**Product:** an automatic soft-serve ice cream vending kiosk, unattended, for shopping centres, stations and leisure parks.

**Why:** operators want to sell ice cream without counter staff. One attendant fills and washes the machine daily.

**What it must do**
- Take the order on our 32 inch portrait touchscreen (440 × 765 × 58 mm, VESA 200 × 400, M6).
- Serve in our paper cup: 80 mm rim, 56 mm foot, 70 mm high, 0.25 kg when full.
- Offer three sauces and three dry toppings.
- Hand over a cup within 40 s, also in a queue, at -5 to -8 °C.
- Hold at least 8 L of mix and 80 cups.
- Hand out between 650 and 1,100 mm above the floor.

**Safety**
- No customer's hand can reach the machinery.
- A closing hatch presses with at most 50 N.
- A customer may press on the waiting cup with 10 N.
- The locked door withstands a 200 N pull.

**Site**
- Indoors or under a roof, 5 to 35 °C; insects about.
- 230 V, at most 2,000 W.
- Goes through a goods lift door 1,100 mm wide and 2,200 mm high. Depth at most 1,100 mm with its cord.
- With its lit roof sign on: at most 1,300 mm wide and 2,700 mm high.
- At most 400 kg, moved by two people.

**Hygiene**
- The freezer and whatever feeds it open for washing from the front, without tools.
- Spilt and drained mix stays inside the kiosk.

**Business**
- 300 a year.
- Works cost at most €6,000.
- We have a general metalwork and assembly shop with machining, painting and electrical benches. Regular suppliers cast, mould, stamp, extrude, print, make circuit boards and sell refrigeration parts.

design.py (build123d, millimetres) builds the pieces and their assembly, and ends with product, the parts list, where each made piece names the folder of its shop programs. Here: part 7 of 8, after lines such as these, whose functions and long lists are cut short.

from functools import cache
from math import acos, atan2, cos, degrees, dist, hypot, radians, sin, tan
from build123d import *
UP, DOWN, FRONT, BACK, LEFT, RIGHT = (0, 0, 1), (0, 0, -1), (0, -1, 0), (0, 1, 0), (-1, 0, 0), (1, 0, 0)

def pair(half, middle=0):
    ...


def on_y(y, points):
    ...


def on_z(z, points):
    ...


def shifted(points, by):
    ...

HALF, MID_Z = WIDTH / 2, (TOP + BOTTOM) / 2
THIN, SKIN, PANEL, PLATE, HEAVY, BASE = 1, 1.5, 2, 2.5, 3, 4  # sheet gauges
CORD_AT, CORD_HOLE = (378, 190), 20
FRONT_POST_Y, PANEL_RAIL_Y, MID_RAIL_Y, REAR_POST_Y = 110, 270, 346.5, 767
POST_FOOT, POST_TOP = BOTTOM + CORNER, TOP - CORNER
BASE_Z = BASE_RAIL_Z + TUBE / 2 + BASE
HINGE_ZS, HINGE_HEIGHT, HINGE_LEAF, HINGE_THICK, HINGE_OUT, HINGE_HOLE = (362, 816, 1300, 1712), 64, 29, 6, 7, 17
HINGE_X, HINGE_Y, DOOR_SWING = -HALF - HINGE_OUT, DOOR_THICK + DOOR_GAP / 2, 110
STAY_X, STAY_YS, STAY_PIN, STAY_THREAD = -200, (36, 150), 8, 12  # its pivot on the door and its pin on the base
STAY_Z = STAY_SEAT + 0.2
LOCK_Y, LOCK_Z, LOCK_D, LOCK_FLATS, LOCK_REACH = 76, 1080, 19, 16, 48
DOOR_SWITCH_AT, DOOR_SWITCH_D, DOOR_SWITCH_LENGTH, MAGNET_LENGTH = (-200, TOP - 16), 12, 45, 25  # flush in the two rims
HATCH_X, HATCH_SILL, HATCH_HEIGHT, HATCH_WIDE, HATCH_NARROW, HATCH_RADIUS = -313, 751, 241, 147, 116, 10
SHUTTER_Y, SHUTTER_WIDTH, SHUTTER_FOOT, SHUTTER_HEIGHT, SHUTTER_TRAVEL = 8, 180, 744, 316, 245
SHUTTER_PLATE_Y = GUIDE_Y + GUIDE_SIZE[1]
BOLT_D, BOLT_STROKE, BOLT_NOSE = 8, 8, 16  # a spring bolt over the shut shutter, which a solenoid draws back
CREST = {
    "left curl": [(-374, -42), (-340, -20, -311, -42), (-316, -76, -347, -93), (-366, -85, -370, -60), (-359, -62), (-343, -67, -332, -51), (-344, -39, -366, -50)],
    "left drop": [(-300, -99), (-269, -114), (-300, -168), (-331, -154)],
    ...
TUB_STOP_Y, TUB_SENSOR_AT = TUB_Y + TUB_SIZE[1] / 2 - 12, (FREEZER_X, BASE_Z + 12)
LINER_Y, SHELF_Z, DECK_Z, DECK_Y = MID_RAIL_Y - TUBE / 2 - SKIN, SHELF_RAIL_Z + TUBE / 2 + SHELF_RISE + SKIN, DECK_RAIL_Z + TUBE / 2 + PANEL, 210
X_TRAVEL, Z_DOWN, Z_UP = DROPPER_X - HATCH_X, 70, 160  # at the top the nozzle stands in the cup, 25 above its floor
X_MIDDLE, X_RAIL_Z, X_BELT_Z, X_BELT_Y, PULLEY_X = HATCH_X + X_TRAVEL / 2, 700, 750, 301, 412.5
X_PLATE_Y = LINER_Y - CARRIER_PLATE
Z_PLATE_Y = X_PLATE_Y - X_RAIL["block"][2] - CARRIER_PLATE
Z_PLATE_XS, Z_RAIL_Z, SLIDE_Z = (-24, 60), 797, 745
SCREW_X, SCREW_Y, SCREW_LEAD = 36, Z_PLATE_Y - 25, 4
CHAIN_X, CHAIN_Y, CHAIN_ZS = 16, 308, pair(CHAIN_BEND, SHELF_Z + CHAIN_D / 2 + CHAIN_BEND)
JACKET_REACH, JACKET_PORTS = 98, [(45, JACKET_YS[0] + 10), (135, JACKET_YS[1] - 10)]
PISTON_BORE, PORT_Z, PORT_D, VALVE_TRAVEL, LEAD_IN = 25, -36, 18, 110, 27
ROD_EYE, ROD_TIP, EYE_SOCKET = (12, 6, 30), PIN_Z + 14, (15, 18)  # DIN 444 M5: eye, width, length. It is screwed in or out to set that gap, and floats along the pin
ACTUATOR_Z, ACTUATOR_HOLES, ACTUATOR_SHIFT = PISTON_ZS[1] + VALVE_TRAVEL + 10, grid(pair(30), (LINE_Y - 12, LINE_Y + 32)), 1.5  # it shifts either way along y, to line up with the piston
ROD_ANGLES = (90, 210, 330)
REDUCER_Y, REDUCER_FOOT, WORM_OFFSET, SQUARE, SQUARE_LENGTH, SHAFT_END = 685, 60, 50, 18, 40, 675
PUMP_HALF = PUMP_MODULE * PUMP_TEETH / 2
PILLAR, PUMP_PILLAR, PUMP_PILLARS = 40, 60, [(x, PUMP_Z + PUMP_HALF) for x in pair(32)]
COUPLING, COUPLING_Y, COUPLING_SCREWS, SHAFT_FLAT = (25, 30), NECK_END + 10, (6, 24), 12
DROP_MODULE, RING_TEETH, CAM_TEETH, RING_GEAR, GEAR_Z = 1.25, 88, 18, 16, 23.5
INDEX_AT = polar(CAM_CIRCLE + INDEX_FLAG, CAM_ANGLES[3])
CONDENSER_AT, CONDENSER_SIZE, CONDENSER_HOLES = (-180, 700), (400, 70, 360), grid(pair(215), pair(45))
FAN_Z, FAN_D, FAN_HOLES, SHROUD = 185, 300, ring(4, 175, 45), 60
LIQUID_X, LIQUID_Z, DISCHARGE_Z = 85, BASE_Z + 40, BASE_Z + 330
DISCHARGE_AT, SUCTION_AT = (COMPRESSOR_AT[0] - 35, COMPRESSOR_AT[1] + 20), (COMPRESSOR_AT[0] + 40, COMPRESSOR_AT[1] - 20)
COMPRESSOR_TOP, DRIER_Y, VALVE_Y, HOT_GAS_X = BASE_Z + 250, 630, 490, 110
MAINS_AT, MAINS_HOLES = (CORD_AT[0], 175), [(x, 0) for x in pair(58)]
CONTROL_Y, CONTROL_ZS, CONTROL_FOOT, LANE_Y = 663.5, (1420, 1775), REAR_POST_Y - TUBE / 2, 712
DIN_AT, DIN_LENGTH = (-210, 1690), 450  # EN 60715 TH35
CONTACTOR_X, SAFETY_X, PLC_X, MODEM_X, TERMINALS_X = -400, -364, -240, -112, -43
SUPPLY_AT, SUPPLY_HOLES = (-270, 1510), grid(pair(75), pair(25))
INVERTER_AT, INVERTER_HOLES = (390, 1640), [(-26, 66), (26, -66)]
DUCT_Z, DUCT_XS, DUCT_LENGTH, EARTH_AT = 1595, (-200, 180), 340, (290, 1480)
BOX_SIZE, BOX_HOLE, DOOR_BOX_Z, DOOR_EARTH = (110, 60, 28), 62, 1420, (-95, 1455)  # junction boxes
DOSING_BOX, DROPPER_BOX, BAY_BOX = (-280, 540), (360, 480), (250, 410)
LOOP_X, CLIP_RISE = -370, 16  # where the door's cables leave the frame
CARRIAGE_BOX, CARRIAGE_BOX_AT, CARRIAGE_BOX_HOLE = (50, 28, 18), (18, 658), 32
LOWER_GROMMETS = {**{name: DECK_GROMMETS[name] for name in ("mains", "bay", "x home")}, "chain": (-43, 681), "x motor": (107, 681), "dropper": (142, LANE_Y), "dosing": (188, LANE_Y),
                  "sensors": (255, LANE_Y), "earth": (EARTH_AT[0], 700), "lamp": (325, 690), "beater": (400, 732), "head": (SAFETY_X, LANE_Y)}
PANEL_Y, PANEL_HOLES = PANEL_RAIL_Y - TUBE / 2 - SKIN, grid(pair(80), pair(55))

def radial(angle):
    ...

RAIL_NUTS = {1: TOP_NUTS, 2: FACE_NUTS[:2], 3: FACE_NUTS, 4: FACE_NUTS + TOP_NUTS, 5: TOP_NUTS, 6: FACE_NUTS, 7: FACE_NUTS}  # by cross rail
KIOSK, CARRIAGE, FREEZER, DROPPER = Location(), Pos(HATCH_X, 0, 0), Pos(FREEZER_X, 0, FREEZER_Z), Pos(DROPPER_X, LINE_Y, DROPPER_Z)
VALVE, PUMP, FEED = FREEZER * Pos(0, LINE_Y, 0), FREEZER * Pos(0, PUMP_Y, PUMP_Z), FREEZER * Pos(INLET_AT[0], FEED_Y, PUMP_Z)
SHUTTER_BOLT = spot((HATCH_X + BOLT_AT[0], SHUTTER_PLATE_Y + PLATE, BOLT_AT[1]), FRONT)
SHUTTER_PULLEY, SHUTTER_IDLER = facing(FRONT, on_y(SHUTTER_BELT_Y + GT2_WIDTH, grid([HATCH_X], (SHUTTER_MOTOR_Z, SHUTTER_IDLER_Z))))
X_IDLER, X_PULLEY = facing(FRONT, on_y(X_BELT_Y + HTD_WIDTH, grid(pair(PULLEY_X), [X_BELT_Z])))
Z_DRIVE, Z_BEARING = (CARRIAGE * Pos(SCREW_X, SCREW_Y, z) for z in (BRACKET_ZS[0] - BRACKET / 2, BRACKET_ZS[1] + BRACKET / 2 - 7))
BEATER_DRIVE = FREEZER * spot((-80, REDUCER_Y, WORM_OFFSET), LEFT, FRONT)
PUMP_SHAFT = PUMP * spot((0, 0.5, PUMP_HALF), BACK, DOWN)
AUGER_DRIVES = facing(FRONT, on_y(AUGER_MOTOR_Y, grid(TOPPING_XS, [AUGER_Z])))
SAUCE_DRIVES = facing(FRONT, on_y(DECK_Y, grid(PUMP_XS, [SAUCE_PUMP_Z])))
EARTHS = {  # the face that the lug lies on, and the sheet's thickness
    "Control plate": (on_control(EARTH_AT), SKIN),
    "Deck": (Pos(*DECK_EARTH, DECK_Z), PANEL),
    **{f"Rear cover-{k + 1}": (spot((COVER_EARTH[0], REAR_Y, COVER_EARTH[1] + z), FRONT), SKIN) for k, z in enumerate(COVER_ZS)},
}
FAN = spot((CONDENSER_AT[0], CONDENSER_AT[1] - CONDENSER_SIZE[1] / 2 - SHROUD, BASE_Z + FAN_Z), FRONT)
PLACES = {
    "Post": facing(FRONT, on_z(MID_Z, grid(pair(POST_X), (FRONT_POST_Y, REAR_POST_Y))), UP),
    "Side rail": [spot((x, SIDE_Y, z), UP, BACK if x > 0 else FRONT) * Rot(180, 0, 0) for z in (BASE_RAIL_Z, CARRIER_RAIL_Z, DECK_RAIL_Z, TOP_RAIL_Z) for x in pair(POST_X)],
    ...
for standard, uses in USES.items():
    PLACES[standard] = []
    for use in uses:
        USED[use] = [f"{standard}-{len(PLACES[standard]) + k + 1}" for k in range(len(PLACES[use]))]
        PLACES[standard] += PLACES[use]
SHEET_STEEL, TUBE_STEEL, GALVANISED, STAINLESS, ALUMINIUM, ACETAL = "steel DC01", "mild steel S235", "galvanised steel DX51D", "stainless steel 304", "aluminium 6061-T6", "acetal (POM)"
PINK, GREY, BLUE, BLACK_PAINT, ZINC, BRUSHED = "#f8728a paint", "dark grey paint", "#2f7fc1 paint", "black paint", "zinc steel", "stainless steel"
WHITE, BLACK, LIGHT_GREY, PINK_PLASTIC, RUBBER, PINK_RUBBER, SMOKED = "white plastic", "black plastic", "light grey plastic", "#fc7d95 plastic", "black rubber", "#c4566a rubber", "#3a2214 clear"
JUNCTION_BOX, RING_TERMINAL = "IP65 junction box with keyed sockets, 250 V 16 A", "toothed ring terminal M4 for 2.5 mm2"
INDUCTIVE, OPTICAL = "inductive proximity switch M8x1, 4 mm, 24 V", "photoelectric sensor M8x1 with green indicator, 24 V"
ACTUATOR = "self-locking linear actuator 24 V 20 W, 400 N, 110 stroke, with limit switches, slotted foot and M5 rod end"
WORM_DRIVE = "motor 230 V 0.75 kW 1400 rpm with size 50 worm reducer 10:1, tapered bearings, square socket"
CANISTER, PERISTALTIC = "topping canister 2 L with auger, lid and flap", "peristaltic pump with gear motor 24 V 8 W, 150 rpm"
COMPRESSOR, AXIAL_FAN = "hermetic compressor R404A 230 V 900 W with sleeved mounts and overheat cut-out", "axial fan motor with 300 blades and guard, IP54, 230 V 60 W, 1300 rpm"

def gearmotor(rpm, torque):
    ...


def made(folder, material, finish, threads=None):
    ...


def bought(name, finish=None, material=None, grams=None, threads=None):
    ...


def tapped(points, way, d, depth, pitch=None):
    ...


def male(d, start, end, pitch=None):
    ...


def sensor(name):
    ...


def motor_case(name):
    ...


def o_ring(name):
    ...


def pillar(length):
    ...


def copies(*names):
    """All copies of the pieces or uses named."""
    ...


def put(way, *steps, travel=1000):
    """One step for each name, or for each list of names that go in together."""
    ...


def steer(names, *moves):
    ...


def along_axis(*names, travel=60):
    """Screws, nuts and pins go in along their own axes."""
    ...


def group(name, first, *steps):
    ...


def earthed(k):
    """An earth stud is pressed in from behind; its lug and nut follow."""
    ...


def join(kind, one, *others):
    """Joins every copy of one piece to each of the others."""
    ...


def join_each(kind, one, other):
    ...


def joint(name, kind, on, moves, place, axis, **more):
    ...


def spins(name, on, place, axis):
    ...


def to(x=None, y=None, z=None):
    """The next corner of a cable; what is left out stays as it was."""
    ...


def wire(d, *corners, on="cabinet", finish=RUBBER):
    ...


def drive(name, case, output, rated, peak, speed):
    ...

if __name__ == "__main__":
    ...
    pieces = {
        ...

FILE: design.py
        "Tank lid": made("tank_lid", STAINLESS, BRUSHED),
        "Lid end": made("lid_end", STAINLESS, BRUSHED),
        "Lid liner": made("lid_liner", STAINLESS, BRUSHED),
        "Lid handle": made("lid_handle", STAINLESS, BRUSHED),
        "Cylinder probe": bought("thermistor probe M8x1, 87 long", BRUSHED, "stainless steel", 25, male(8, 0, -8, 1)),
        "Tank probe": bought("heated thermistor probe for low mix and temperature, M8x1, 50 long", BRUSHED, "stainless steel", 18, male(8, 0, -8, 1)),
        "Rear bush": made("rear_bush", ACETAL, WHITE),
        "Bush seal": o_ring("ORING 42x2"),
        "Bush pin": bought("ISO2338 3x6", BRUSHED, "stainless steel"),
        "Shaft seal": bought("trumpet face seal for a 25 shaft, food grade", "#b8452e rubber", "silicone", 3),
        "Beater shaft": made("beater_shaft", STAINLESS, BRUSHED),
        "Spider": made("spider", STAINLESS, BRUSHED),
        "End pusher": made("end_pusher", STAINLESS, BRUSHED),
        "Beater bar": made("beater_bar", STAINLESS, BRUSHED),
        "Key pin": bought("ISO2338 3x12", BRUSHED, "stainless steel"),
        "Centre rod": made("centre_rod", STAINLESS, BRUSHED),
        "Beater helix": made("beater_helix", STAINLESS, BRUSHED),
        "Scraper blade": made("scraper_blade", ACETAL, WHITE),
        "Head": made("head", "acrylic", "clear"),
        "Head seal": o_ring("ORING 105x3"),
        "Front bush": made("front_bush", ACETAL, WHITE),
        "Head stud": bought("ROD M8x54 with nylon patch", BRUSHED, "stainless steel"),
        "Head dowel": bought("ISO2338 6x20", BRUSHED, "stainless steel"),
        "Head magnet": bought("coded magnet 12 x 12 in a sealed stainless case", BRUSHED, "stainless steel", 9),
        "Switch tab": made("switch_tab", STAINLESS, BRUSHED),
        "Head switch": bought("coded magnetic safety switch M12x1, IP69K, 8 mm assured range, 2 contacts, 24 V", BRUSHED, "stainless steel", 30, male(DOOR_SWITCH_D, 0, -DOOR_SWITCH_LENGTH, 1)),
        "Hand nut": bought("star hand nut M8", BRUSHED, "stainless steel", 60, tapped([(0, 0, 0)], DOWN, 8, 17.6)),
        "Nozzle": made("nozzle", ACETAL, WHITE),
        "Nozzle seal": o_ring("ORING 26x2.5"),
        "Nozzle screw": bought("knurled thumb screw DIN 653, M4 x 16", BRUSHED, "stainless steel", 7, male(4, 0, 16)),
        "Piston": made("piston", ACETAL, WHITE),
        "Piston seal": o_ring("ORING 20.5x2.5"),
        "Release pin": bought("knurled shoulder pin 5 x 25 with M4 end", BRUSHED, "stainless steel", 12, male(4, -PISTON_BORE, -PISTON_BORE - 10)),
        "Release nut": bought("DIN466 M4", BRUSHED, "stainless steel"),
        "Actuator bracket": made("actuator_bracket", STAINLESS, BRUSHED),
        "Valve actuator": bought(ACTUATOR, "aluminium", "aluminium", 700),
        "Actuator rod": bought(ACTUATOR, BRUSHED, "stainless steel", 95, tapped([(0, 0, ROD_TIP - ACTUATOR_Z)], DOWN, 5, 22)),
        "Rod eye": bought("eye bolt DIN 444 LB, M5 x 30", BRUSHED, "stainless steel", 8, male(5, 8, ROD_EYE[2])),
        "Rod eye nut": bought("ISO4035 M5", BRUSHED, "stainless steel"),
        "Actuator screw": bought("ISO7380 M5x10 with thread lock"),
        "Cradle": made("cradle", STAINLESS, BRUSHED),
        "Reducer": bought(WORM_DRIVE, BLUE, "aluminium", 2500),
        "Worm wheel": bought(WORM_DRIVE, "bronze", "bronze", 900),
        "Beater stator": bought(WORM_DRIVE, BLUE, "aluminium", 7200),
        "Beater rotor": bought(WORM_DRIVE, "steel", "steel", 3000),
        "Reducer shim": bought("peelable shim washer 24 x 9 x 2", BRUSHED, "stainless steel", 6),
        "Reducer screw": bought("ISO4762 M8x30"),
        "Reducer nut": bought("ISO10511 M8"),
        # Mix pump
        "Pump body": made("pump_body", ACETAL, "#c9b98f plastic"),
        "Pump cover": made("pump_cover", STAINLESS, BRUSHED),
        "Pump seal": o_ring("ORING 64x2"),
        "Pump shaft seal": bought("shaft seal 10 x 18 x 5, food grade", "#b8452e rubber", "silicone", 1),
        "Drive gear": made("drive_gear", ACETAL, WHITE),
        "Idler gear": made("idler_gear", ACETAL, WHITE),
        "Idler pin": bought("ISO2338 8x20", BRUSHED, "stainless steel"),
        "Pump shaft": made("pump_shaft", STAINLESS, BRUSHED),
        "Pump stud": bought("ROD M6x48 with food-grade thread lock", BRUSHED, "stainless steel"),
        "Pump hand nut": bought("star hand nut M6", BRUSHED, "stainless steel", 25, tapped([(0, 0, 0)], DOWN, 6, 13.2)),
        "Feed tube": made("feed_tube", STAINLESS, BRUSHED),
        "Check valve": bought("screw-in check valve M6 with knurled body 8 x 14, food grade", BRUSHED, "stainless steel", 4, male(6, 0, -6)),
        "Relief valve": bought("spring relief valve M8 with knurled grip 16 x 8, 1.5 bar, food grade", BRUSHED, "stainless steel", 25, male(8, 0, -8)),
        "Feed screw": bought("knurled thumb screw DIN 653, M4 x 20", BRUSHED, "stainless steel", 7, male(4, 0, 20)),
        "Feed seal": o_ring("ORING 7.5x1.5"),
        "Upper feed seal": o_ring("ORING 9.5x1.5"),
        "Air tube": made("air_tube", STAINLESS, BRUSHED),
        "Air jet": bought("screw-in jet M4 with knurled head 12 x 4, 0.3 bore", BRUSHED, "stainless steel", 4, male(4, 0, -5)),
        "Mix jet": bought("screw-in jet M6 x 6 with knurled head 12 x 4, 2.4 bore", BRUSHED, "stainless steel", 5, male(6, 0, -6)),
        "Pump pillar": pillar(PUMP_PILLAR),
        "Pillar M4x40": pillar(PILLAR),
        "Pump motor plate": made("pump_motor_plate", STAINLESS, BRUSHED),
        "Pump motor": motor_case(gearmotor(200, 1)),
        "Pump motor shaft": bought(gearmotor(200, 1), "steel", "steel", 25),
        "Pump coupling": bought("flexible beam coupling 25 x 30, bores 8 and 10, 2 N m", "aluminium", "aluminium", 30, tapped([(COUPLING[0] / 2, 0, z) for z in COUPLING_SCREWS], RIGHT, 4, 7.5)),
        "Pump set screw": bought("ISO4026 M4x8 with thread lock"),
        # Toppings and sauces
        "Dosing stand": made("dosing_stand", STAINLESS, BRUSHED),
        "Panel grommet": bought("grommet 16 x 22 for 2 sheet", RUBBER, "rubber", 2),
        "Auger bracket": made("auger_bracket", STAINLESS, BRUSHED),
        "Bottle fence": made("bottle_fence", STAINLESS, BRUSHED),
        "Canister": bought(CANISTER, "#e9e6dc plastic", "PP", 260),
        "Canister lid": bought(CANISTER, BLACK, "PP", 25),
        "Spout flap": bought(CANISTER, "#b8452e rubber", "silicone", 1),
        "Auger": bought(CANISTER, WHITE, "acetal (POM)", 30),
        "Canister screw": bought("ISO4762 M4x8"),
        "Auger motor": motor_case(gearmotor(80, 0.8)),
        "Auger motor shaft": bought(gearmotor(80, 0.8), "steel", "steel", 25),
        "Auger motor screw": bought("ISO7380 M3x6 with thread lock"),
        "Funnel back": made("funnel_back", STAINLESS, BRUSHED),
        "Funnel front": made("funnel_front", STAINLESS, BRUSHED),
        "Funnel spout": made("funnel_spout", STAINLESS, BRUSHED),
        "Sauce pump": bought(PERISTALTIC, "#4f86c6 plastic", "PP", 330),
        "Sauce rotor": bought(PERISTALTIC, WHITE, "acetal (POM)", 25),
        "Sauce bottle": bought("sauce bottle 2 L with dip-tube cap", "#e9e6dc plastic", "PP", 130),
        "Spout bracket": made("spout_bracket", STAINLESS, BRUSHED),
        "Spout": made("spout", STAINLESS, BRUSHED),
        "UV lamp": bought("UV-C lamp with splinter sleeve, ballast and clips, 24 V 6 W", "#cfd6f2 plastic", "glass", 90),
        # Cup dropper
        "Dropper base": made("dropper_base", STAINLESS, BRUSHED, tapped([(*INDEX_AT, 0)], UP, 8, BASE, 1)),
        "Dropper screw": bought("ISO7380 M5x10"),
        "Scroll cam": made("scroll_cam", "PA12", WHITE),
        "Ring gear": made("ring_gear", ACETAL, BLACK),
        "Dropper top": made("dropper_top", STAINLESS, BRUSHED),
        "Gear sleeve": made("gear_sleeve", STAINLESS, BRUSHED),
        "Motor spacer": made("motor_spacer", STAINLESS, BRUSHED),
        "Dropper motor": motor_case(gearmotor(30, 1)),
        "Dropper motor shaft": bought(gearmotor(30, 1), "steel", "steel", 25),
        "Dropper motor screw": bought("ISO7380 M3x10 with thread lock"),
        "Magazine": made("magazine", "acrylic", "clear"),
        "Magazine collar": made("magazine_collar", "acrylic", "clear"),
        "Collar spacer": bought("spacer sleeve 8 x 4.3 x 30", BRUSHED, "stainless steel", 8),
        "Collar screw": bought("ISO4762 M4x60"),
        "Magazine cap": made("magazine_cap", ACETAL, BLACK),
        "Cup stack": {**bought("nest of 100 paper cups 80 x 70", WHITE, "card", 500), "prop": True},
        "Button screw M4x10": bought("ISO7380 M4x10"),
        "Index sensor": sensor(INDUCTIVE),
        "Low cup sensor": sensor(OPTICAL),
        # Refrigeration
        "Compressor": bought(COMPRESSOR, BLACK_PAINT, "steel", 21000),
        "Compressor mount": bought(COMPRESSOR, RUBBER, "rubber NR", 20),
        "Compressor washer": bought("large washer ISO 7093, 6.4 x 18 x 1.6", ZINC, "steel", 3),
        "Compressor screw": bought("ISO4762 M6x35 with thread lock"),
        "Condenser": bought("finned copper-tube condenser 400 x 360 with shroud, 2 kW", "aluminium", "copper", 6500, tapped(on_y(-CONDENSER_SIZE[1] / 2 - SHROUD, shifted(FAN_HOLES, (0, FAN_Z))), FRONT, 5, 10)),
        "Fan motor": bought(AXIAL_FAN, BLACK_PAINT, "steel", 1900),
        "Fan blades": bought(AXIAL_FAN, "aluminium", "aluminium", 500),
        "Fan screw": bought("ISO7380 M5x12 with thread lock"),
        "Discharge pipe": made("discharge_pipe", "copper", "copper"),
        "Condenser pipe": made("condenser_pipe", "copper", "copper"),
        "Liquid pipe": made("liquid_pipe", "copper", "copper"),
        "Suction pipe": made("suction_pipe", "copper", "copper"),
        "Tank capillary": {**made("tank_capillary", "copper", "copper"), "flexible": True},
        "Jacket capillary": {**made("jacket_capillary", "copper", "copper"), "flexible": True},
        "Hot gas pipe": {**made("hot_gas_pipe", "copper", "copper"), "flexible": True},
        "Tank tail": made("tank_tail", "copper", "copper"),
        "Jacket tail": made("jacket_tail", "copper", "copper"),
        "Hot gas tail": made("hot_gas_tail", "copper", "copper"),
        "Tank coupler": bought("brazing coupler for 2 mm tube", "copper", "copper"),
        "Jacket coupler": bought("brazing coupler for 2.5 mm tube", "copper", "copper"),
        "Hot gas coupler": bought("brazing coupler for 4 mm tube", "copper", "copper"),
        "Distributor": bought("brazing distributor, 8 to 2.5 and 4", "brass", "brass", 32),
        "Capillary elbow": bought("brazing elbow, 8 to 2", "brass", "brass", 33),
        "Charging valve": bought("Schrader charging valve 1/4 SAE on a 6 mm tail, with cap", "brass", "brass", 25),
        "Hot gas valve": bought("hot-gas solenoid valve with tee and pressure switch", "brass", "brass", 220),
        "Filter drier": bought("filter drier 25 x 110", "copper", "copper", 70),
        "Twin valve": bought("twin liquid-line solenoid valve", "brass", "brass", 420),
        "Valve coil": bought("push-on solenoid coil 230 V 8 W", BLACK, "PA6", 140),
        "Accumulator": bought("suction accumulator 40 x 160 with two inlets and a 170 outlet tail", "copper", "copper", 330),
        "Pressure regulator": bought("evaporator pressure regulator, angle pattern, 8 mm, set to 4.4 bar", "brass", "brass", 220),
        "Accumulator lagging": bought("self-adhesive closed-cell insulating tape 50 x 3, in five layers", "black foam", "foam", 60),
        "Suction lagging": bought("closed-cell pipe lagging 15 x 13, slit, with self-adhesive seam", "black foam", "foam", 40),
        # Electrics
        "Mains box": bought("IP54 box with 32 A 30 mA earth-leakage breaker, 230 V", LIGHT_GREY, "PC V0", 550),
        "Control plate": made("control_plate", GALVANISED, ZINC),
        "Control grommet": bought("membrane grommet 16 x 22 for 1.5 sheet", RUBBER, "rubber", 2),
        "DIN rail": bought("DIN rail TH35 x 7.5, 450 long", ZINC, "steel", 145),
        "Contactor": bought("safety contactor, 4 poles 25 A, 24 V coil, with relays for compressor, fan and valves", LIGHT_GREY, "PA6 V0", 380),
        "Safety relay": bought("programmable safety relay, 12 inputs, 3 outputs of 6 A, 24 V 3 W", "#e0c020 plastic", "PA6 V0", 190),
        "PLC": bought("PLC, 32 inputs, 4 analogue inputs, 32 outputs with 2 pulse trains, RS485, 24 V 10 W", LIGHT_GREY, "PC-ABS V0", 850),
        "Modem": bought("4G modem with socket for a roof aerial, 24 V 3 W", BLACK, "PC-ABS V0", 150),
        "Terminals": bought("fused terminal blocks, 13 ways, 32 A", "#7d8a94 plastic", "PA6 V0", 180),
        "Power supply": bought("enclosed switching supply 230 V to 24 V 14.6 A", "aluminium", "aluminium", 760, tapped(on_z(0, SUPPLY_HOLES), DOWN, 4, 5)),
        "Stepper driver": bought("stepper driver 24 V 4.2 A", BLACK_PAINT, "aluminium", 230),
        "Inverter": bought("frequency inverter 230 V 0.75 kW", "#3a3f45 plastic", "PC-ABS V0", 1000),
        "Wire duct": bought("slotted wiring duct 32 x 30", LIGHT_GREY, "PVC", 70),
        "Frame earth screw": bought("ISO4762 M4x6"),
        "Earth stud": bought("STUD M4x10"),
        "Earth lug": bought(RING_TERMINAL, "brass", "copper"),
        "Earth nut": bought("ISO10511 M4"),
        "Mains plug": bought("moulded mains plug CEE 7/7, 16 A, on cord 3 x 2.5 mm2", BLACK, "PVC", 50),
        "Junction box": bought(JUNCTION_BOX, LIGHT_GREY, "PC V0", 150),
        "Door box": bought(JUNCTION_BOX, LIGHT_GREY, "PC V0", 150),
        "Carriage box": bought("IP67 distribution box with four keyed M8 sockets", BLACK, "PA6", 35),
        "Cable clip": bought("self-adhesive cable clamp 19", BLACK, "PA6", 2),
        "Output board": made("output_board", "FR4", "green"),
        "Board spacer": bought("STANDOFF M3x12"),
        "Panel bracket": made("panel_bracket", STAINLESS, BRUSHED),
        "Service panel": bought("7 inch service touch panel, 24 V 6 W", LIGHT_GREY, "ABS", 520, tapped(on_z(0, PANEL_HOLES), DOWN, 4, 8)),
        "Stop button": bought("emergency stop button, 22 mm, 2 break contacts", "red plastic", "PA6", 60, male(22, 0, -14, 1)),
        "Ring nut M22": bought("ring nut M22x1", BLACK, "PA6", 3, tapped([(0, 0, 5)], UP, 22, 5, 1)),
        "Key switch": bought("key switch, 22 mm, 2 make contacts", BLACK, "PA6", 60, male(22, 0, -14, 1)),
    }

    bodies = {
        "cabinet": copies("Left skin"),
        **{f"swivel {k}": [f"Caster fork-{k}"] for k in (1, 2, 3, 4)},
        **{f"wheel {k}": [f"Caster wheel-{k}"] for k in (1, 2, 3, 4)},
        "door": copies("Door leaf", "Door hinge screw", "Door face", "Left door edge", "Right door edge", "Door rim", "Door hinge pad", "Bezel band", "Bezel face", "Reveal", "Reveal nut",
            "Keeper", "Keeper screw", "Stay bracket", "Stay nut", "Stay pivot washer", "Stay pivot", "Guide strip", "Guide stud", "Pane tape", "Pane", "Pane clip", "Clip screw", "LED loop", "Screen bar",
            "Bar screw", "Screen case", "Screen glass", "Screen screw", "Computer standoff", "Computer", "Computer screw", "Left guide", "Right guide", "Shutter plate", "Guide washer",
            "Guide nut", "Shutter motor", "Shutter motor screw", "Shutter idler stud", "Shutter idler nut", "Shutter belt", "Shutter limit sensor", "Shutter limit nut", "Beam sensor",
            "Beam sensor nut", "Door earth stud", "Door earth nut", "Door earth lug", "Door box", "Door box screw", "Door box nut", "Bolt solenoid", "Bolt nut", "Hatch seal",
            "Door magnet", "Door magnet nut", "Screen tape", "Door ledge", "Shelf seal"),
        "lock": copies("Lock plug", "Lock cam", "Lock screw"),
        "stay": copies("Stay"),
        "bolt": copies("Shutter bolt"),
        "shutter": copies("Shutter", "Contact edge", "Shutter clamp", "Shutter clamp screw", "Shutter flag"),
        "shutter pulley": copies("Shutter motor shaft", "Shutter pulley", "Shutter set screw"),
        "shutter idler": copies("Shutter idler"),
        "carriage": copies("X block", "Belt seat", "Belt cap", "Belt cap screw", "Z plate", "X block screw", "Belt seat screw", "Z rail", "Z rail screw", "Lift bracket", "Bracket screw",
            "Z motor", "Z motor screw", "Screw bearing outer", "Z home sensor", "Z home nut", "Z stop screw", "Z stop nut", "Carriage box", "Carriage box screw",
            "Carrier shield", "Shield screw", "Chain arm", "Chain arm screw", "Chain end-2", "Moving chain screw"),
        "x pulley": copies("X rotor", "X pulley", "X set screw"),
        "x idler": copies("X idler"),
        "lift": copies("Z block", "Lead nut", "Lift slide", "Lead nut screw", "Cup holder", "Holder rib", "Holder screw", "Cup sensor", "Cup sensor nut", "Cup"),
        "z screw": copies("Lead screw", "Screw bearing inner"),
        "beater": copies("Beater shaft", "Spider", "End pusher", "Beater bar", "Key pin", "Centre rod", "Beater helix", "Scraper blade", "Shaft seal", "Worm wheel"),
        "piston": copies("Piston", "Piston seal", "Release pin", "Release nut", "Actuator rod", "Rod eye", "Rod eye nut"),
        "worm": copies("Beater rotor"),
        "pump gear": copies("Drive gear", "Pump shaft", "Pump motor shaft", "Pump coupling", "Pump set screw"),
        "pump idler": copies("Idler gear"),
        **{f"auger {k}": [f"Auger-{k}", f"Auger motor shaft-{k}"] for k in (1, 2, 3)},
        **{f"sauce {k}": [f"Sauce rotor-{k}"] for k in (1, 2, 3)},
        "cam 1": copies("Scroll cam-1", "Dropper motor shaft"),
        **{f"cam {k}": [f"Scroll cam-{k}"] for k in (2, 3)},
        "cam 4": copies("Scroll cam-4", "Index flag", "Index flag nut"),
        "ring gear": copies("Ring gear"),
        "fan": copies("Fan blades"),
    }

    # Welds are TIG and MIG seams, but the guide studs are stud-welded
    # What is soldered here is silver-brazed with a torch; only the tank's coil is soft-soldered
    # The filter mat hangs on hook-and-loop tape, whose back is glued, and the valve coils clip on to their stems
    joins = [
        *[[f"Side rail-{k + 1}", f"Post-{2 * (k % 2) + end}", "weld"] for k in range(8) for end in (1, 2)],
        *[[rail, f"Post-{post}", "weld"] for rail in ("Base rail-1", "Cross rail-1") for post in (1, 3)],
        *[[rail, f"Post-{post}", "weld"] for rail in ("Base rail-2", "Cross rail-5", "Cross rail-6", "Cross rail-7") for post in (2, 4)],
        *[[f"Cross rail-{rail}", f"Side rail-{end}", "weld"] for rail, end in ((2, 7), (2, 8), (3, 3), (3, 4), (4, 5), (4, 6))],
        *[[f"Leg-{k + 1}", f"Base rail-{k % 2 + 1}", "weld"] for k in range(5)],
        *join_each("weld", "Caster plate", "Leg"), *join("weld", "Foot plate", "Leg-5", "Floor", "Foot weld nut"), *join("weld", "Base rail", "Base deck"),
        *join("weld", "Left skin", "Post-1", "Post-2", "Roof", "Floor", "Front rim", "Rear wall"), *join("weld", "Right skin", "Post-3", "Post-4", "Roof", "Floor", "Front rim", "Rear wall"),
        *[[nut, f"Cross rail-{rail}", "crimp"] for nut, rail in zip(copies("Rail nut"), (rail for rail, places in RAIL_NUTS.items() for _ in places))],
        *join("weld", "Cabinet hinge pad", "Left skin"), *join("weld", "Lock pad", "Right skin", "Front rim", "Post-3"), *join("weld", "Air duct", "Rear cover-1"),
        *join("press", "Cover nut", "Rear wall"), *join("press", "Base nut", "Base deck"),
        *join("glue", "Air filter", "Left skin"), *join("glue", "Door gasket", "Front rim"), *join("glue", "Floor mesh", "Floor"), *join("glue", "Rear wall", "Wall mesh", "Deck seal"),
        *join_each("glue", "Cover mesh", "Rear cover"), *join("glue", "Corner seal-1", "Right skin"), *join("glue", "Corner seal-2", "Left skin"), *join("weld", "Tub stop", "Base deck"),
        *join("weld", "Liner cheek", "Liner"), *join("press", "Liner nut", "Liner"), *join("weld", "Delivery tray", "Delivery box"),
        *join("snap", "Skin grommet-1", "Roof"), *join("snap", "Skin grommet-2", "Liner"), *join("snap", "Base grommet", "Base deck"), *join("snap", "Stand grommet", "Dosing stand"),
        *join("snap", "Sign grommet", "Sign shell"), *join("snap", "Deck grommet", "Deck"), *join("snap", "Control grommet", "Control plate"), *join("glue", "Cable clip", "Cross rail-2"),
        *join("weld", "Door face", "Left door edge", "Right door edge", "Bezel band", "Reveal"), *join("weld", "Bezel face", "Bezel band", "Reveal"),
        *join("weld", "Door rim", "Left door edge", "Right door edge"), *join("weld", "Door hinge pad", "Left door edge"), *join("weld", "Guide strip", "Door face"), *[[stud, f"Guide strip-{k // 3 + 1}", "weld"] for k, stud in enumerate(copies("Guide stud"))],
        *join("weld", "Stay bracket", "Door face", "Left door edge", "Right door edge"), *join("press", "Stay nut", "Stay bracket"), *join("press", "Reveal nut", "Reveal"), *join("press", "Computer standoff", "Screen bar-2"),
        *join("press", "Door box nut", "Shutter plate"), *join("press", "Door earth stud", "Shutter plate"), *[[stud, *copies(sheet), "press"] for stud, sheet in zip(copies("Sheet earth stud"), EARTHS)],
        *join("press", "Deck nut", "Deck"), *join("press", "Stand nut", "Dosing stand"), *join("press", "Casing nut", "Casing back"), *join("press", "Control nut", "Control plate"), *join("press", "Board spacer", "Control plate"),
        *join("glue", "Pane tape", "Bezel face", "Pane"), *join("glue", "LED loop", "Reveal"), *join("glue", "Contact edge", "Shutter"),
        *join("glue", "Screen tape", "Pane", "Screen case"), *join("glue", "Hatch seal", "Door face"), *join("weld", "Door ledge", "Door face", "Left door edge", "Right door edge"), *join("glue", "Shelf seal", "Door ledge"),
        *join("weld", "Sign shell", "Sign face", "Plinth"), *join("weld", "Sign tab", "Sign shell"), *join("press", "Plinth nut", "Plinth"), *join_each("press", "Sign nut", "Sign tab"),
        *join("glue", "Sign tape", "Sign face", "Light guide"), *join("glue", "Light guide", "Sign panel"), *join("glue", "Sign lamp", "Sign shell"),
        *[[f"Crest {name}-1", "Bar board-1" if name.endswith("bar") else "Crest board-1", "glue"] for name in CREST],
        *join("rests", "Drip tray", "Liner"), *join("rests", "Waste tub", "Base deck"), *join("rests", "Cup", "Cup holder"), *join("weld", "Holder rib", "Cup holder"),
        *join("glue", "Screw bearing outer", "Lift bracket-2"), *join("glue", "Screw bearing inner", "Lead screw"),
        *join("weld", "Barrel", "End wall", "Spiral", "Flange"), *join("weld", "Jacket ring", "Barrel", "Sleeve"), *join("weld", "End wall", "Neck", "Mix inlet"),
        *join("weld", "Neck", "Neck drain-1", "Casing back"), *join("weld", "Pump neck", "Neck drain-2", "Casing back"), *join("solder", "Sleeve", "Jacket outlet", "Jacket inlet"),
        *join("weld", "Casing side", "Casing", "Casing back", "Casing top", "Deck"),
        *join("weld", "Actuator bracket", "Flange", "Switch tab"), *join("weld", "Casing", "Flange", "Gutter", "Casing back", "Casing top", "Deck", "Actuator bracket"), *join("weld", "Deck", "Cradle", "Dosing stand"), *join("weld", "Cradle", "Casing back"),
        *join("weld", "Tank trough", "Tank front", "Tank back", "Inlet socket", "Casing top"), *join("weld", "Inlet socket", "Mix inlet"), *join("weld", "Tank back", "Pump seat", "Pump neck", "Probe well"), *join("solder", "Tank coil", "Tank trough"),
        *join("rests", "Lid liner", "Casing top"), *join("weld", "Lid end", "Tank lid", "Lid liner"), *join("weld", "Tank lid", "Lid liner", "Lid handle"),
        *join("press", "Inlet seal", "Inlet socket"), *join("press", "End wall", "Rear bush", "Bush pin"), *join("press", "Shaft seal", "Beater shaft"), *join_each("press", "Key pin", "Beater bar"), *join_each("snap", "Scraper blade", "Beater bar"),
        *join("weld", "Beater shaft", "Spider-1", "Centre rod"), *join("weld", "Beater bar", "Spider-1", "Spider-2", "End pusher", "Beater helix"), *join("weld", "Centre rod", "Spider-1", "Spider-2", "End pusher"),

        *join("press", "Head", "Front bush"), *join("glue", "Head magnet", "Head"), *join("press", "Head dowel", "Flange"), *join("press", "Pump body", "Air tube", "Pump shaft seal"),
        *join("weld", "Dosing stand", "Auger bracket", "Bottle fence"), *join("weld", "Funnel front", "Funnel back"), *join("weld", "Funnel spout", "Funnel back", "Funnel front"), *join("weld", "Spout", "Spout bracket"), *join("rests", "Sauce bottle", "Dosing stand"),
        *join("press", "Dropper nut", "Deck"), *join("weld", "Gear sleeve", "Dropper top"), *join("rests", "Magazine", "Gear sleeve"), *join("rests", "Magazine cap", "Magazine"),
        *join("solder", "Discharge pipe", "Compressor", "Hot gas valve"), *join("solder", "Condenser pipe", "Hot gas valve", "Condenser"),
        *join("solder", "Liquid pipe", "Condenser", "Filter drier"), *join("solder", "Filter drier", "Twin valve"), *join("solder", "Suction pipe", "Compressor", "Accumulator"),
        *join("solder", "Accumulator", "Jacket outlet", "Pressure regulator"), *join("solder", "Tank coil", "Pressure regulator", "Capillary elbow"), *join("solder", "Charging valve", "Compressor"),
        *join("solder", "Distributor", "Jacket inlet", "Jacket tail", "Hot gas tail"), *join("solder", "Twin valve", "Jacket capillary", "Tank capillary"),
        *join("solder", "Tank coupler", "Tank tail", "Tank capillary"), *join("solder", "Jacket coupler", "Jacket tail", "Jacket capillary"), *join("solder", "Hot gas coupler", "Hot gas tail", "Hot gas pipe"),
        *join("glue", "Accumulator", "Accumulator lagging", "Suction lagging"),
        *join("solder", "Tank tail", "Capillary elbow"), *join("solder", "Hot gas pipe", "Hot gas valve"), *join("press", "Valve coil-1", "Hot gas valve"), *join("press", "Twin valve", "Valve coil-2", "Valve coil-3"),
        *join("snap", "DIN rail", "Contactor", "Safety relay", "PLC", "Modem", "Terminals"),
    ]

    joints = [
        joint("lock", "hinge", "cabinet", "lock", (HALF, LOCK_Y, LOCK_Z), LEFT, range=[0, 90], holds_by=["Lock barrel-1", "Lock plug-1"]),
        joint("door", "hinge", "cabinet", "door", (HINGE_X, HINGE_Y, HINGE_ZS[0]), DOWN, range=[0, DOOR_SWING], after={"lock": 90}, holds_by="hand"),
        spins("stay", "door", Pos(STAY_X, STAY_YS[0], STAY_Z), UP),
        joint("bolt", "slide", "door", "bolt", SHUTTER_BOLT, BACK, range=[0, BOLT_STROKE]),
        joint("shutter", "slide", "door", "shutter", (HATCH_X, SHUTTER_Y, SHUTTER_FOOT), UP, range=[0, SHUTTER_TRAVEL], after={"bolt": BOLT_STROKE}),
        spins("shutter pulley", "door", SHUTTER_PULLEY, FRONT), spins("shutter idler", "door", SHUTTER_IDLER, FRONT),
        joint("x", "slide", "cabinet", "carriage", (HATCH_X, X_PLATE_Y, X_RAIL_Z), RIGHT, range=[0, X_TRAVEL]),
        spins("x pulley", "cabinet", X_PULLEY, BACK), spins("x idler", "cabinet", X_IDLER, BACK),
        joint("z", "slide", "carriage", "lift", (HATCH_X, Z_PLATE_Y, SLIDE_Z), UP, range=[-Z_DOWN, Z_UP]),
        spins("z screw", "carriage", Z_DRIVE, UP),
        spins("beater", "cabinet", FREEZER * Pos(0, REDUCER_Y, 0), BACK), spins("worm", "cabinet", BEATER_DRIVE, LEFT),
        joint("valve", "slide", "cabinet", "piston", VALVE, UP, range=[0, VALVE_TRAVEL]),
        spins("pump gear", "cabinet", PUMP_SHAFT, BACK), spins("pump idler", "cabinet", PUMP * Pos(0, 0, -PUMP_HALF), BACK),
        *[spins(f"auger {k + 1}", "cabinet", place, BACK) for k, place in enumerate(AUGER_DRIVES)],
        *[spins(f"sauce {k + 1}", "cabinet", place, FRONT) for k, place in enumerate(SAUCE_DRIVES)],
        *[spins(f"cam {k + 1}", "cabinet", place, UP) for k, place in enumerate(PLACES["Scroll cam"])],
        spins("ring gear", "cabinet", DROPPER * Pos(0, 0, GEAR_Z), UP), spins("fan", "cabinet", FAN, FRONT),
        *[spins(f"swivel {k + 1}", "cabinet", place, UP) for k, place in enumerate(PLACES["Caster fork"])],
        *[spins(f"wheel {k + 1}", f"swivel {k + 1}", place, RIGHT) for k, place in enumerate(PLACES["Caster wheel"])],
    ]

    couples = [
        {"follows": "x pulley", "drive": "x", "ratio": 360 / 60, "between": ["X pulley-1", "Belt seat-1"], "belt": "X belt-1"},
        {"follows": "x idler", "drive": "x pulley", "between": ["X idler-1", "X pulley-1"], "belt": "X belt-1"},
        {"follows": "shutter pulley", "drive": "shutter", "ratio": 360 / 50, "between": ["Shutter pulley-1", "Shutter clamp-1"], "belt": "Shutter belt-1"},
        {"follows": "shutter idler", "drive": "shutter pulley", "between": ["Shutter idler-1", "Shutter pulley-1"], "belt": "Shutter belt-1"},
        {"follows": "z screw", "drive": "z", "ratio": -360 / SCREW_LEAD, "between": ["Lead screw-1", "Lead nut-1"], "unit": True},
        {"follows": "worm", "drive": "beater", "ratio": 10, "between": ["Beater rotor-1", "Worm wheel-1"], "unit": True},
        {"follows": "pump idler", "drive": "pump gear", "ratio": -1, "between": ["Idler gear-1", "Drive gear-1"]},
        {"follows": "ring gear", "drive": "cam 1", "ratio": -CAM_TEETH / RING_TEETH, "between": ["Ring gear-1", "Scroll cam-1"]},
        *[{"follows": f"cam {k}", "drive": "ring gear", "ratio": -RING_TEETH / CAM_TEETH, "between": [f"Scroll cam-{k}", "Ring gear-1"]} for k in (2, 3, 4)],
    ]

    drives = [
        {**drive("x", "X motor-1", "X rotor-1", 100, 150, 250), "brake": True},
        drive("z", "Z motor-1", "Lead screw-1", 100, 200, 60),
        drive("beater", "Beater stator-1", "Beater rotor-1", 42, 63, 840),
        drive("valve", "Valve actuator-1", "Actuator rod-1", 300, 400, 20),
        drive("shutter", "Shutter motor-1", "Shutter motor shaft-1", 25, 30, 100),
        drive("bolt", "Bolt solenoid-1", "Shutter bolt-1", 8, 12, 200),
        drive("pump gear", "Pump motor-1", "Pump motor shaft-1", 1, 2, 1200),
        drive("cam 1", "Dropper motor-1", "Dropper motor shaft-1", 1, 2, 180),
        *[drive(f"auger {k}", f"Auger motor-{k}", f"Auger motor shaft-{k}", 0.8, 1.6, 480) for k in (1, 2, 3)],
        *[drive(f"sauce {k}", f"Sauce pump-{k}", f"Sauce rotor-{k}", 0.3, 0.6, 900) for k in (1, 2, 3)],
        drive("fan", "Fan motor-1", "Fan blades-1", 0.2, 0.3, 7800),
    ]

    top_nuts, face_nuts = (step["put"] for step in along_axis("Rail nut"))
    lifted_in = ((0, 0, 70), (0, 600, 0))  # through the rear opening
    order = [
        {"put": ["Base rail-1"]},
        *put(LEFT, "Post-1"), *put(BACK, ["Side rail-1", "Side rail-3", "Side rail-5", "Side rail-7"], "Post-2"),
        *put(RIGHT, "Base rail-2", "Cross rail", "Post-3", ["Side rail-2", "Side rail-4", "Side rail-6", "Side rail-8"], "Post-4"),
        *group("foot plate", "Foot plate", put(UP, "Foot weld nut")), *put(DOWN, "Leg", "Caster plate", "@foot plate", "Floor"),
        *group("base", "Base deck", put(UP, "Tub stop"), along_axis("Base nut")), *steer(["@base"], (0, 0, 20), (0, -900, 0)),
        *group("left side", "Left skin", put(RIGHT, "Cabinet hinge pad")), *put(LEFT, "@left side"), *put(RIGHT, "Right skin"), *put(UP, "Roof"), *put(FRONT, "Lock pad", "Front rim"),
        *group("back", "Rear wall", along_axis("Cover nut")), *put(BACK, "@back"), *put(FRONT, "Wall mesh", travel=300), *put(DOWN, "Floor mesh"),
        *steer(["Deck seal"], (0, 0, 60), (0, -20, 0)), *steer(["Corner seal-1"], (-100, 0, 0), (0, -300, 0)), *steer(["Corner seal-2"], (100, 0, 0), (0, -300, 0)),
        *steer(top_nuts, (0, 0, 60), (0, -900, 0)), *steer(face_nuts, (0, -200, 0), (0, 0, -100), (0, -800, 0)),
        *[step for k in range(1, 5) for step in put(DOWN, [f"Caster top-{k}", f"Caster fork-{k}", f"Caster wheel-{k}"])], *along_axis("Caster screw"),
        *group("foot", ["Foot pad", "Foot stem"], put(UP, "Foot nut")), *put(DOWN, "@foot"),
        *steer(["Air filter"], (100, 0, 0), (0, -900, 0)), *put(FRONT, "Door gasket"), *put(UP, "Skin grommet-1"), *put(UP, "Base grommet", travel=60),
        *put(BACK, "Cord gland"), *along_axis("Gland nut", travel=20), *put(FRONT, "Door switch"), *steer(["Door switch nut"], (0, 60, 0), (0, 0, -300), (0, -400, 0)),
        *put(RIGHT, ["Lock barrel", "Lock plug"]), *along_axis("Lock nut"), *put(LEFT, "Lock cam", travel=60), *along_axis("Lock screw"),

        *group("controls", "Control plate", put(FRONT, "Control nut", "Board spacer"), earthed(1), along_axis("Control grommet"),
               put(BACK, "DIN rail", "Power supply", "Stepper driver", "Inverter", "Wire duct"),
               along_axis("DIN rail screw", "Supply screw", "Driver screw", "Inverter screw", "Duct screw"),
               put(BACK, "Output board", "Contactor", "Safety relay", "PLC", "Modem", "Terminals"), along_axis("Board screw")),
        *steer(["@controls"], (0, -350, 0), (0, 0, -50), (0, -500, 0)), *steer(["Control plate screw"], (0, -200, 0), (0, 0, -100), (0, -800, 0)),

        *steer(["Mains box"], (0, 0, 20), (0, -600, 0)), *along_axis("Mains box screw", "Frame earth lug", "Frame earth screw"), *put(UP, "Junction box-3", copies("Junction box screw")[4:], "Stay pin washer", "Stay", "Stay pin", travel=60),
        *put(BACK, "Tub sensor", travel=60), *along_axis("Tub sensor nut"),
        *steer(["Compressor", "Compressor mount"], (-20, 0, 150), (0, 600, 0)), *along_axis("Compressor washer", "Compressor screw", travel=300), *put(UP, "Charging valve", travel=60),
        *group("hot line", "Hot gas valve", put(RIGHT, "Discharge pipe"), put(BACK, "Condenser pipe")), *steer(["@hot line"], *lifted_in),
        *group("liquid line", "Twin valve", put(BACK, "Filter drier", "Liquid pipe")), *steer(["@liquid line"], *lifted_in), *along_axis("Valve screw"),
        *group("condenser", "Condenser", put(FRONT, ["Fan motor", "Fan blades"]), along_axis("Fan screw")), *steer(["@condenser"], (-22, 0, 0), *lifted_in), *along_axis("Condenser screw"),
        *steer(["Suction pipe"], (0, 0, 520), (0, -900, 0)),

        *group("beater", "Beater shaft", put(FRONT, "Centre rod", "Spider-1", "Beater helix", "Beater bar", "Spider-2", "End pusher"), along_axis("Key pin"), put(BACK, "Shaft seal"),
               [step for k, angle in enumerate(ROD_ANGLES) for step in put(radial(angle), f"Scraper blade-{k + 1}")]),
        *group("piston", "Piston", put(DOWN, "Piston seal")),
        *group("head", "Head", put(BACK, "Front bush", "Head seal"), put(UP, "Head magnet"), put(DOWN, "Nozzle seal", "Nozzle"), along_axis("Nozzle screw"), put(UP, "@piston")),
        *group("pump", "Pump body", put(FRONT, "Idler pin", "Pump seal-1", "Idler gear", "Drive gear"), put(BACK, "Pump shaft seal", "Pump seal-2"), put(UP, "Air tube"), along_axis("Air jet", "Mix jet")),
        *group("pump drive", "Pump motor plate", put(BACK, ["Pump motor", "Pump motor shaft"]), along_axis("Pump motor screw"), put(FRONT, "Pump coupling", "Pump shaft"), along_axis("Pump set screw")),
        *group("suction set", "Accumulator", put(UP, "Pressure regulator")),
        *group("tank coil", "Tank coil", put(DOWN, "Capillary elbow"), put(FRONT, "Tank tail")),
        *group("rear bush", "Rear bush", put(BACK, "Bush seal")),
        *group("tank", "Tank trough", put(FRONT, "Tank front"), put(BACK, "Tank back", "Pump neck", "Probe well"), put(UP, "Pump seat"), put(DOWN, "Inlet socket"), put(FRONT, "@tank coil")),
        *group("freezer", "End wall", put(FRONT, "Bush pin", "Barrel", "Jacket ring-2", "Spiral", "Sleeve", "Jacket ring-1"), put(BACK, "Neck", "Mix inlet"),
               put(radial(JACKET_PORTS[0][0]), "Jacket outlet"), put(radial(JACKET_PORTS[1][0]), "Jacket inlet"), put(BACK, "Distributor"), put(LEFT, "Hot gas tail", "Jacket tail"), put(UP, "@tank"),
               put(FRONT, "Casing", "Flange"), put(DOWN, "Gutter", travel=60), group("bracket", "Actuator bracket", steer(["Switch tab"], (0, -200, 0))), put(FRONT, "@bracket"), put(RIGHT, "Casing side"),
               group("casing back", "Casing back", along_axis("Casing nut")), put(BACK, "@casing back", "@suction set"), steer(["Neck drain-2"], (0, 0, -10), (0, 300, 0)), put(UP, "Casing top"),
               group("deck", "Deck", along_axis("Deck nut", "Dropper nut"), earthed(2)), put(DOWN, "@deck", "Neck drain-1"), put(BACK, "Cradle"),
               group("stand", "Dosing stand", along_axis("Stand nut")), put(UP, "@stand", "Auger bracket", "Bottle fence"),
               put(DOWN, "Tank coupler", "Jacket coupler", "Hot gas coupler", copies("Deck grommet")[-1:]),
               [{"put": ["Insulation-1"], "in_place": "poured"}, {"put": ["Accumulator lagging-1"], "in_place": "wound"}], along_axis("Cylinder probe", "Tank probe", travel=100), put(BACK, "Stand grommet"),
               put(UP, copies("Deck grommet")[:-1], ["Junction box-1", "Junction box-2"], copies("Junction box screw")[:4]), put(DOWN, "Head switch", travel=60), along_axis("Head switch nut", travel=25),
               put(FRONT, "@rear bush", "Head stud", "Head dowel", "@beater", "@head"), along_axis("Hand nut"),
               put(UP, "Reducer shim"), put(BACK, ["Reducer", "Worm wheel", "Beater stator", "Beater rotor"]), along_axis("Reducer screw"), steer(["Reducer nut"], (0, 0, -13.5), (0, 300, 0)),
               put(UP, "Inlet seal"), steer(["Pump stud"], (0, -60, 0), (0, 0, 300)), [step for name in ("@pump", "Pump cover", "Pump hand nut") for step in steer([name], (0, -60, 0), (0, 0, 300))],
               along_axis("Pump pillar"), put(BACK, "@pump drive"), along_axis("Pump plate washer", "Pump plate screw"),
               [step for k in (1, 2, 3) for step in put(BACK, [f"Auger motor-{k}", f"Auger motor shaft-{k}"], travel=100) + put(FRONT, [f"Sauce pump-{k}", f"Sauce rotor-{k}"])],
               along_axis("Auger motor screw", "Sauce pump screw")),
        *group("liner", "Liner", put(LEFT, "Liner cheek-1"), put(RIGHT, "Liner cheek-2"), along_axis("Liner nut"), put(FRONT, "Skin grommet-2"), put(UP, "Chain end-1"), along_axis("Fixed chain screw")),
        *put(FRONT, "Shelf spacer", "@liner"), *along_axis("Liner screw"), *steer(["Shelf screw"], (0, 0, 80), (0, -300, 0)),
        *steer(["@freezer"], (0, 0, 35), (0, -105, 0), (0, 0, 120), (0, -900, 0)), *along_axis("Deck screw"), *put(FRONT, "Cable clip"),
        *[{"put": copies(line), "in_place": "threaded"} for line in ("Tank capillary", "Jacket capillary", "Hot gas pipe")], {"put": ["Suction lagging-1"], "in_place": "opened"},
        *steer(["Valve coil"], (0, 0, 60), (0, 600, 0)),

        *group("z drive", "Lift bracket-1", put(DOWN, ["Z motor", "Lead screw", "Lead nut"]), along_axis("Z motor screw"), put(UP, "Z home sensor"), along_axis("Z home nut"),
               group("z stop", "Z stop screw", put(DOWN, "Z stop nut")), put(UP, "@z stop"), put(UP, "Lift slide"), along_axis("Lead nut screw"), put(UP, "Lift bracket-2", ["Screw bearing outer", "Screw bearing inner"])),
        *group("x motor", ["X motor", "X rotor"], put(FRONT, "X pulley"), along_axis("X set screw")),
        *group("carrier", "X plate", put(FRONT, "X rail"), along_axis("X rail screw"), put(LEFT, "X block"), along_axis("X buffer"),
               put(BACK, "@x motor"), along_axis("X motor washer", "X motor screw"), put(FRONT, ["X idler stud", "X idler"]), [{"put": ["X belt-1"], "in_place": "wound"}],
               put(FRONT, "X home sensor"), along_axis("X home nut"), put(FRONT, "Belt seat"), put(UP, "Belt cap"), along_axis("Belt cap screw"),
               put(FRONT, "Drip cover"), along_axis("Drip cover screw"),
               group("z plate", "Z plate", put(BACK, "Carriage box", "Chain arm"), put(DOWN, "Chain end-2"), along_axis("Carriage box screw", "Chain arm screw", "Moving chain screw")),
               put(FRONT, "@z plate"), along_axis("X block screw", "Belt seat screw"), put(FRONT, "Z rail"), along_axis("Z rail screw"), put(UP, "Z block"),
               put(FRONT, "@z drive"), along_axis("Bracket screw"), group("holder", "Cup holder", put(DOWN, "Holder rib")), put(FRONT, "@holder"), along_axis("Holder screw"),
               put(FRONT, "Cup sensor"), along_axis("Cup sensor nut", travel=20), put(DOWN, "Carrier shield"), along_axis("Shield screw", travel=20)),
        *put(FRONT, "@carrier"), *along_axis("X plate screw"), *steer(["Drip tray"], (0, 0, 58), (0, -400, 0)), *put(FRONT, "Waste tub"),
        *group("chamber", "Delivery box", put(RIGHT, "Delivery tray")), *steer(["@chamber"], (-3, 0, 0), (0, -40, 0), (0, 0, 20), (0, -400, 0)), *along_axis("Delivery screw"),

        *group("rod eye", "Rod eye", put(UP, "Rod eye nut")), *group("actuator", ["Valve actuator", "Actuator rod"], put(DOWN, "@rod eye")),
        *steer(["@actuator"], (0, 0, VALVE_TRAVEL + 40), (0, -400, 0)), *along_axis("Actuator screw"), *put(RIGHT, "Release pin", travel=60), *along_axis("Release nut", travel=30),
        *group("feed", "Feed tube", put(DOWN, "Upper feed seal", "Feed seal"), along_axis("Check valve", "Relief valve")), *steer(["@feed"], (0, 0, 370), (0, -600, 0)), *steer(["Feed screw"], (22, 0, 0), (0, 0, 260), (0, -600, 0)),
        *group("lid", "Tank lid", put(DOWN, "Lid liner"), put(FRONT, "Lid end-1"), put(BACK, "Lid end-2"), put(UP, "Lid handle")), *steer(["@lid"], (0, 0, 180), (0, -700, 0)),

        *along_axis("Funnel pillar"), *group("funnel", "Funnel back", put(FRONT, "Funnel front"), put(DOWN, "Funnel spout")), *put(FRONT, "@funnel"), *along_axis("Funnel screw"),
        *group("spouts", "Spout bracket", put(UP, "Spout")), *put(FRONT, "@spouts"), *steer(["UV lamp"], (0, -10, 0), (0, 0, -60), (0, -400, 0)), *along_axis("Spout screw", "Lamp screw"),
        *[step for k in (1, 2, 3) for step in put(FRONT, [f"Canister-{k}", f"Canister lid-{k}", f"Spout flap-{k}", f"Auger-{k}"])], *along_axis("Canister screw"),
        *steer(["Sauce bottle"], (0, 0, 60), (0, -500, 0)),
        *group("dropper head", "Dropper top", put(DOWN, "Gear sleeve"), put(UP, "Motor spacer", ["Dropper motor", "Dropper motor shaft"]), along_axis("Dropper motor screw")),
        *group("index cam", "Scroll cam-4", along_axis("Index flag", "Index flag nut", travel=8)),
        *group("dropper", "Dropper base", along_axis("Dropper pillar"), put(DOWN, "Index sensor"), along_axis("Index nut"), put(UP, ["Scroll cam-1", "Scroll cam-2", "Scroll cam-3"], "@index cam", "Ring gear", "@dropper head"),
               put(UP, "Magazine collar-1", "Collar spacer", "Magazine collar-2"), along_axis("Collar screw"), put(BACK, "Low cup sensor"), along_axis("Low cup nut")),
        *group("magazine", "Magazine", put(UP, "Cup stack", "Magazine cap")),
        *put(FRONT, "@dropper"), *along_axis("Dropper screw", travel=150), *steer(["@magazine"], (0, 0, 155), (0, -500, 0)), *steer(["Cup"], (0, 0, 40), (0, -300, 0)),
        *group("service", "Panel bracket", put(FRONT, "Service panel", "Stop button", "Key switch"), along_axis("Service panel screw", "Stop button nut", "Key switch nut")), *put(FRONT, "@service"), *along_axis("Panel bracket screw"),

        *group("sign", "Sign shell", put(FRONT, "Sign face"), put(BACK, "Sign tab"), along_axis("Sign nut"), put(DOWN, "Sign grommet"), group("plinth", "Plinth", along_axis("Plinth nut")), put(DOWN, "@plinth"),
               put(UP, "Aerial"), along_axis("Aerial nut"),
               [step for layer in ("Sign tape", "Light guide", "Sign panel") for step in steer([layer], (0, 700, 0), (-130, 0, 0), (0, 200, 0))], steer(["Sign lamp"], (0, 0, 60), (0, 900, 0)),
               put(FRONT, "Crest board", "Bar board"), along_axis("Crest screw"), put(FRONT, [f"Crest {name}" for name in CREST]), put(BACK, "Sign back"), along_axis("Sign back screw")),
        *along_axis("Plinth washer"), *put(UP, "@sign"), *steer(["Plinth screw"], (0, 0, -70), (0, -700, 0)),

        *group("shutter", "Shutter", put(DOWN, "Contact edge"), put(BACK, "Shutter clamp"), along_axis("Shutter clamp screw", "Shutter flag"), put(LEFT, "Left guide"), put(RIGHT, "Right guide"),
               put(LEFT, "Beam sensor-1"), put(RIGHT, "Beam sensor-2"), along_axis("Beam sensor nut")),
        *group("shutter drive", "Shutter plate", put(FRONT, "Door box nut", "Door earth stud"), put(BACK, ["Shutter motor", "Shutter motor shaft"]), along_axis("Shutter motor screw"), put(FRONT, "Shutter pulley"), along_axis("Shutter set screw"),
               put(FRONT, ["Shutter idler stud", "Shutter idler"]), [{"put": ["Shutter belt-1"], "in_place": "wound"}], put(BACK, "Shutter limit sensor", ["Bolt solenoid", "Shutter bolt"], "Door box", "Door earth lug"),
               along_axis("Shutter idler nut", "Shutter limit nut", "Bolt nut", "Door box screw", "Door earth nut")),
        *group("stay bracket", "Stay bracket", along_axis("Stay nut")), *group("upper bar", "Screen bar-2", put(FRONT, "Computer standoff")),
        *group("door", "Door face", put(FRONT, "Reveal"), along_axis("Reveal nut"), put(FRONT, "Bezel band", "Bezel face"),
               put(BACK, "Left door edge", "Right door edge", "Door hinge pad", "Guide strip", "Guide stud", "@stay bracket", "Door ledge", "Door rim"),
               put(BACK, "Door magnet", "Hatch seal"), steer(["Door magnet nut"], (0, -23, 0), (0, 0, -60), (0, 200, 0)), put(UP, "Shelf seal", "Stay pivot washer", travel=60),
               put(BACK, "Pane tape", "Pane", "Pane clip"), along_axis("Clip screw"), put(BACK, "LED loop", "Screen tape", ["Screen case", "Screen glass"], "Screen bar-1", "@upper bar", "Keeper"),
               along_axis("Bar screw", "Keeper screw", "Screen screw"), put(BACK, "Computer", "@shutter", "@shutter drive"), along_axis("Computer screw", "Guide washer", "Guide nut")),
        *steer(["@door"], (0, 0, -20.5), (0, -1000, 0)), *[step for k in range(1, 5) for step in put(LEFT, [f"Fixed leaf-{k}", f"Door leaf-{k}"])], *along_axis("Cabinet hinge screw", "Door hinge screw"),
        *steer(["Stay pivot"], (0, 0, 60), (0, 380, 0), (0, 0, 400), (0, 600, 0)),
        *group("lower cover", "Rear cover-1", put(FRONT, "Air duct", "Cover mesh-1"), earthed(3)), *group("upper cover", "Rear cover-2", put(FRONT, "Cover mesh-2"), earthed(4)),
        *put(BACK, "@lower cover", "@upper cover"), *along_axis("Cover screw"), *put(BACK, "Mains plug"),
    ]

    # 230 V 50 Hz, 10 A: plug, cord 3 x 2.5 mm2, earth-leakage breaker (the main switch, behind the door), fused terminals. From there
    #   the 24 V supply (1.7 A), and through the safety contactor the inverter (4 A, its input limited to 600 W; beater motor, cable 4 x 1.5 mm2)
    #   and the relays for compressor (4.2 A), fan (0.3 A) and the three valve coils (trunk to the bay's box).
    # 24 V 14.6 A from the switching supply:
    #   always on: PLC, safety relay, modem and service panel (0.9 A), and computer and screen (2.7 A, in the door's data cable);
    #   through the safety contactor: the output board (5.5 A at most, as the PLC doses one topping at a time; fuse 7.5 A). Its plugs: dosing (three augers 0.6 A,
    #   three sauce pumps 0.4 A, valve actuator 0.9 A reversed by relays), dropper (dropper motor 0.5 A, mix pump 1.2 A), door (shutter motor
    #   reversed by relays and limited to 0.22 A, shutter bolt 0.3 A, LED loop 1.5 A) and sign (0.8 A);
    #   through the safety relay: the X driver and brake (3.2 A, own cable), the Z driver (1.7 A, in the carriage's cable) and the UV lamp (0.25 A, own cable).
    # The safety relay reads the stop button, the door switch, the head switch, the key switch and the shutter's lower limit, and tells the PLC their state. Its outputs:
    #   1, the contactor, and so every drive but the carrier: stop button released, freezer head on, and door shut or key switch turned for washing and setting up.
    #      The key doesn't bridge the head switch: the valve's rod is driven out before the head comes off, and back in once it is on again;
    #   2, the carrier's drivers and brake: as 1, and shutter down;
    #   3, the UV lamp: stop button released, door shut and shutter down; the key doesn't bridge it.
    #   So the stop button cuts all drives, also when the key switch lets them run with the door open.
    # The PLC homes Z before X, and lets the carriage pass the nozzle and the funnel's spout only with the cup below them.
    # PLC outputs, 26 of 32: output board 15; step and direction 4; compressor, fan and valves 5 (to the contactor's relays); inverter run 1; UV lamp 1.
    # PLC inputs: X home; Z home and cup sensor (carriage's cable); index, low cups and both probes (dropper's box); shutter limits, light barrier and
    #   contact edge (door's data cable, with the computer's RS232); pressure switch and tub sensor (bay's trunk); the inverter's fault and load, which tells the firmness.
    # Earth: frame, control plate, deck, door and both rear covers each have a screw or stud of their own.
    hose, earth = "#e9e6dc rubber", "#7fb83a plastic"
    box_top, bay_top, door_back = DECK_Z + BOX_SIZE[2], BASE_Z + BOX_SIZE[2], SHUTTER_PLATE_Y + PLATE + BOX_SIZE[2]
    carriage_box, loop_z, lower = HATCH_X + CARRIAGE_BOX_AT[0], POST_TOP + CLIP_RISE, LOWER_GROMMETS
    (din_foot, din_top), supply_face, driver_face, plc_face = pair(45, DIN_AT[1]), CONTROL_Y + 16, CONTROL_Y + 34, CONTROL_Y + 82
    chain_fixed, chain_moving, chain_bend = X_MIDDLE + CHAIN_X, HATCH_X + CHAIN_X, HATCH_X - 22
    cables = [
        # Mains
        wire(10.5, (CORD_AT[0], REAR_POST_Y, 18.5), to(y=885), to(z=CORD_AT[1]), to(y=MAINS_AT[1]), to(z=BASE_Z + 20)),
        wire(9, (lower["mains"][0], 200, BASE_Z + 130), to(z=430), to(y=430), to(z=860), to(y=LANE_Y), to(z=1480), to(x=300, y=745, z=1555), to(x=-10), to(y=LANE_Y, z=1630), to(z=1676)),
        wire(7, (-85, 695, 1720), to(z=1757), to(x=CONTACTOR_X - 8), to(z=1729)),  # terminals to contactor
        wire(5, (-80, LANE_Y, 1676), to(z=1550), to(x=-170), to(y=supply_face)),  # to the supply
        wire(7, (CONTACTOR_X + 8, 730, 1729), to(z=1765), to(x=INVERTER_AT[0]), to(z=1698)),
        wire(8, (*lower["beater"], 1582), to(z=1345), to(x=-20, y=715), to(z=1258)),  # to the beater motor
        wire(11, (*lower["bay"], 1651), to(z=880), to(y=BAY_BOX[1]), to(x=BAY_BOX[0]), to(z=bay_top)),
        wire(7, (295, 395, bay_top), to(z=350), to(y=435)),  # compressor
        wire(5, (195, 395, 278), to(x=CONDENSER_AT[0]), to(z=BASE_Z + FAN_Z), to(y=525)),
        *[wire(4, (195, y, 278), to(x=x), to(z=328), to(y=VALVE_Y - 26)) for x, y in zip(pair(26, LIQUID_X), (410, 425))],
        wire(5, (205, 425, bay_top), to(z=620), to(x=HOT_GAS_X), to(y=DISCHARGE_AT[1] - 26)),
        wire(3.5, (225, 434, bay_top), to(z=320), to(x=TUB_SENSOR_AT[0], y=455), to(z=TUB_SENSOR_AT[1]), to(y=TUB_STOP_Y + 43.5)),
        wire(3, (-30, 700, 1660), to(z=1618), to(x=EARTH_AT[0]), to(z=1560), to(y=CONTROL_Y + 2, z=1520), to(z=EARTH_AT[1] + 4.5), finish=earth),
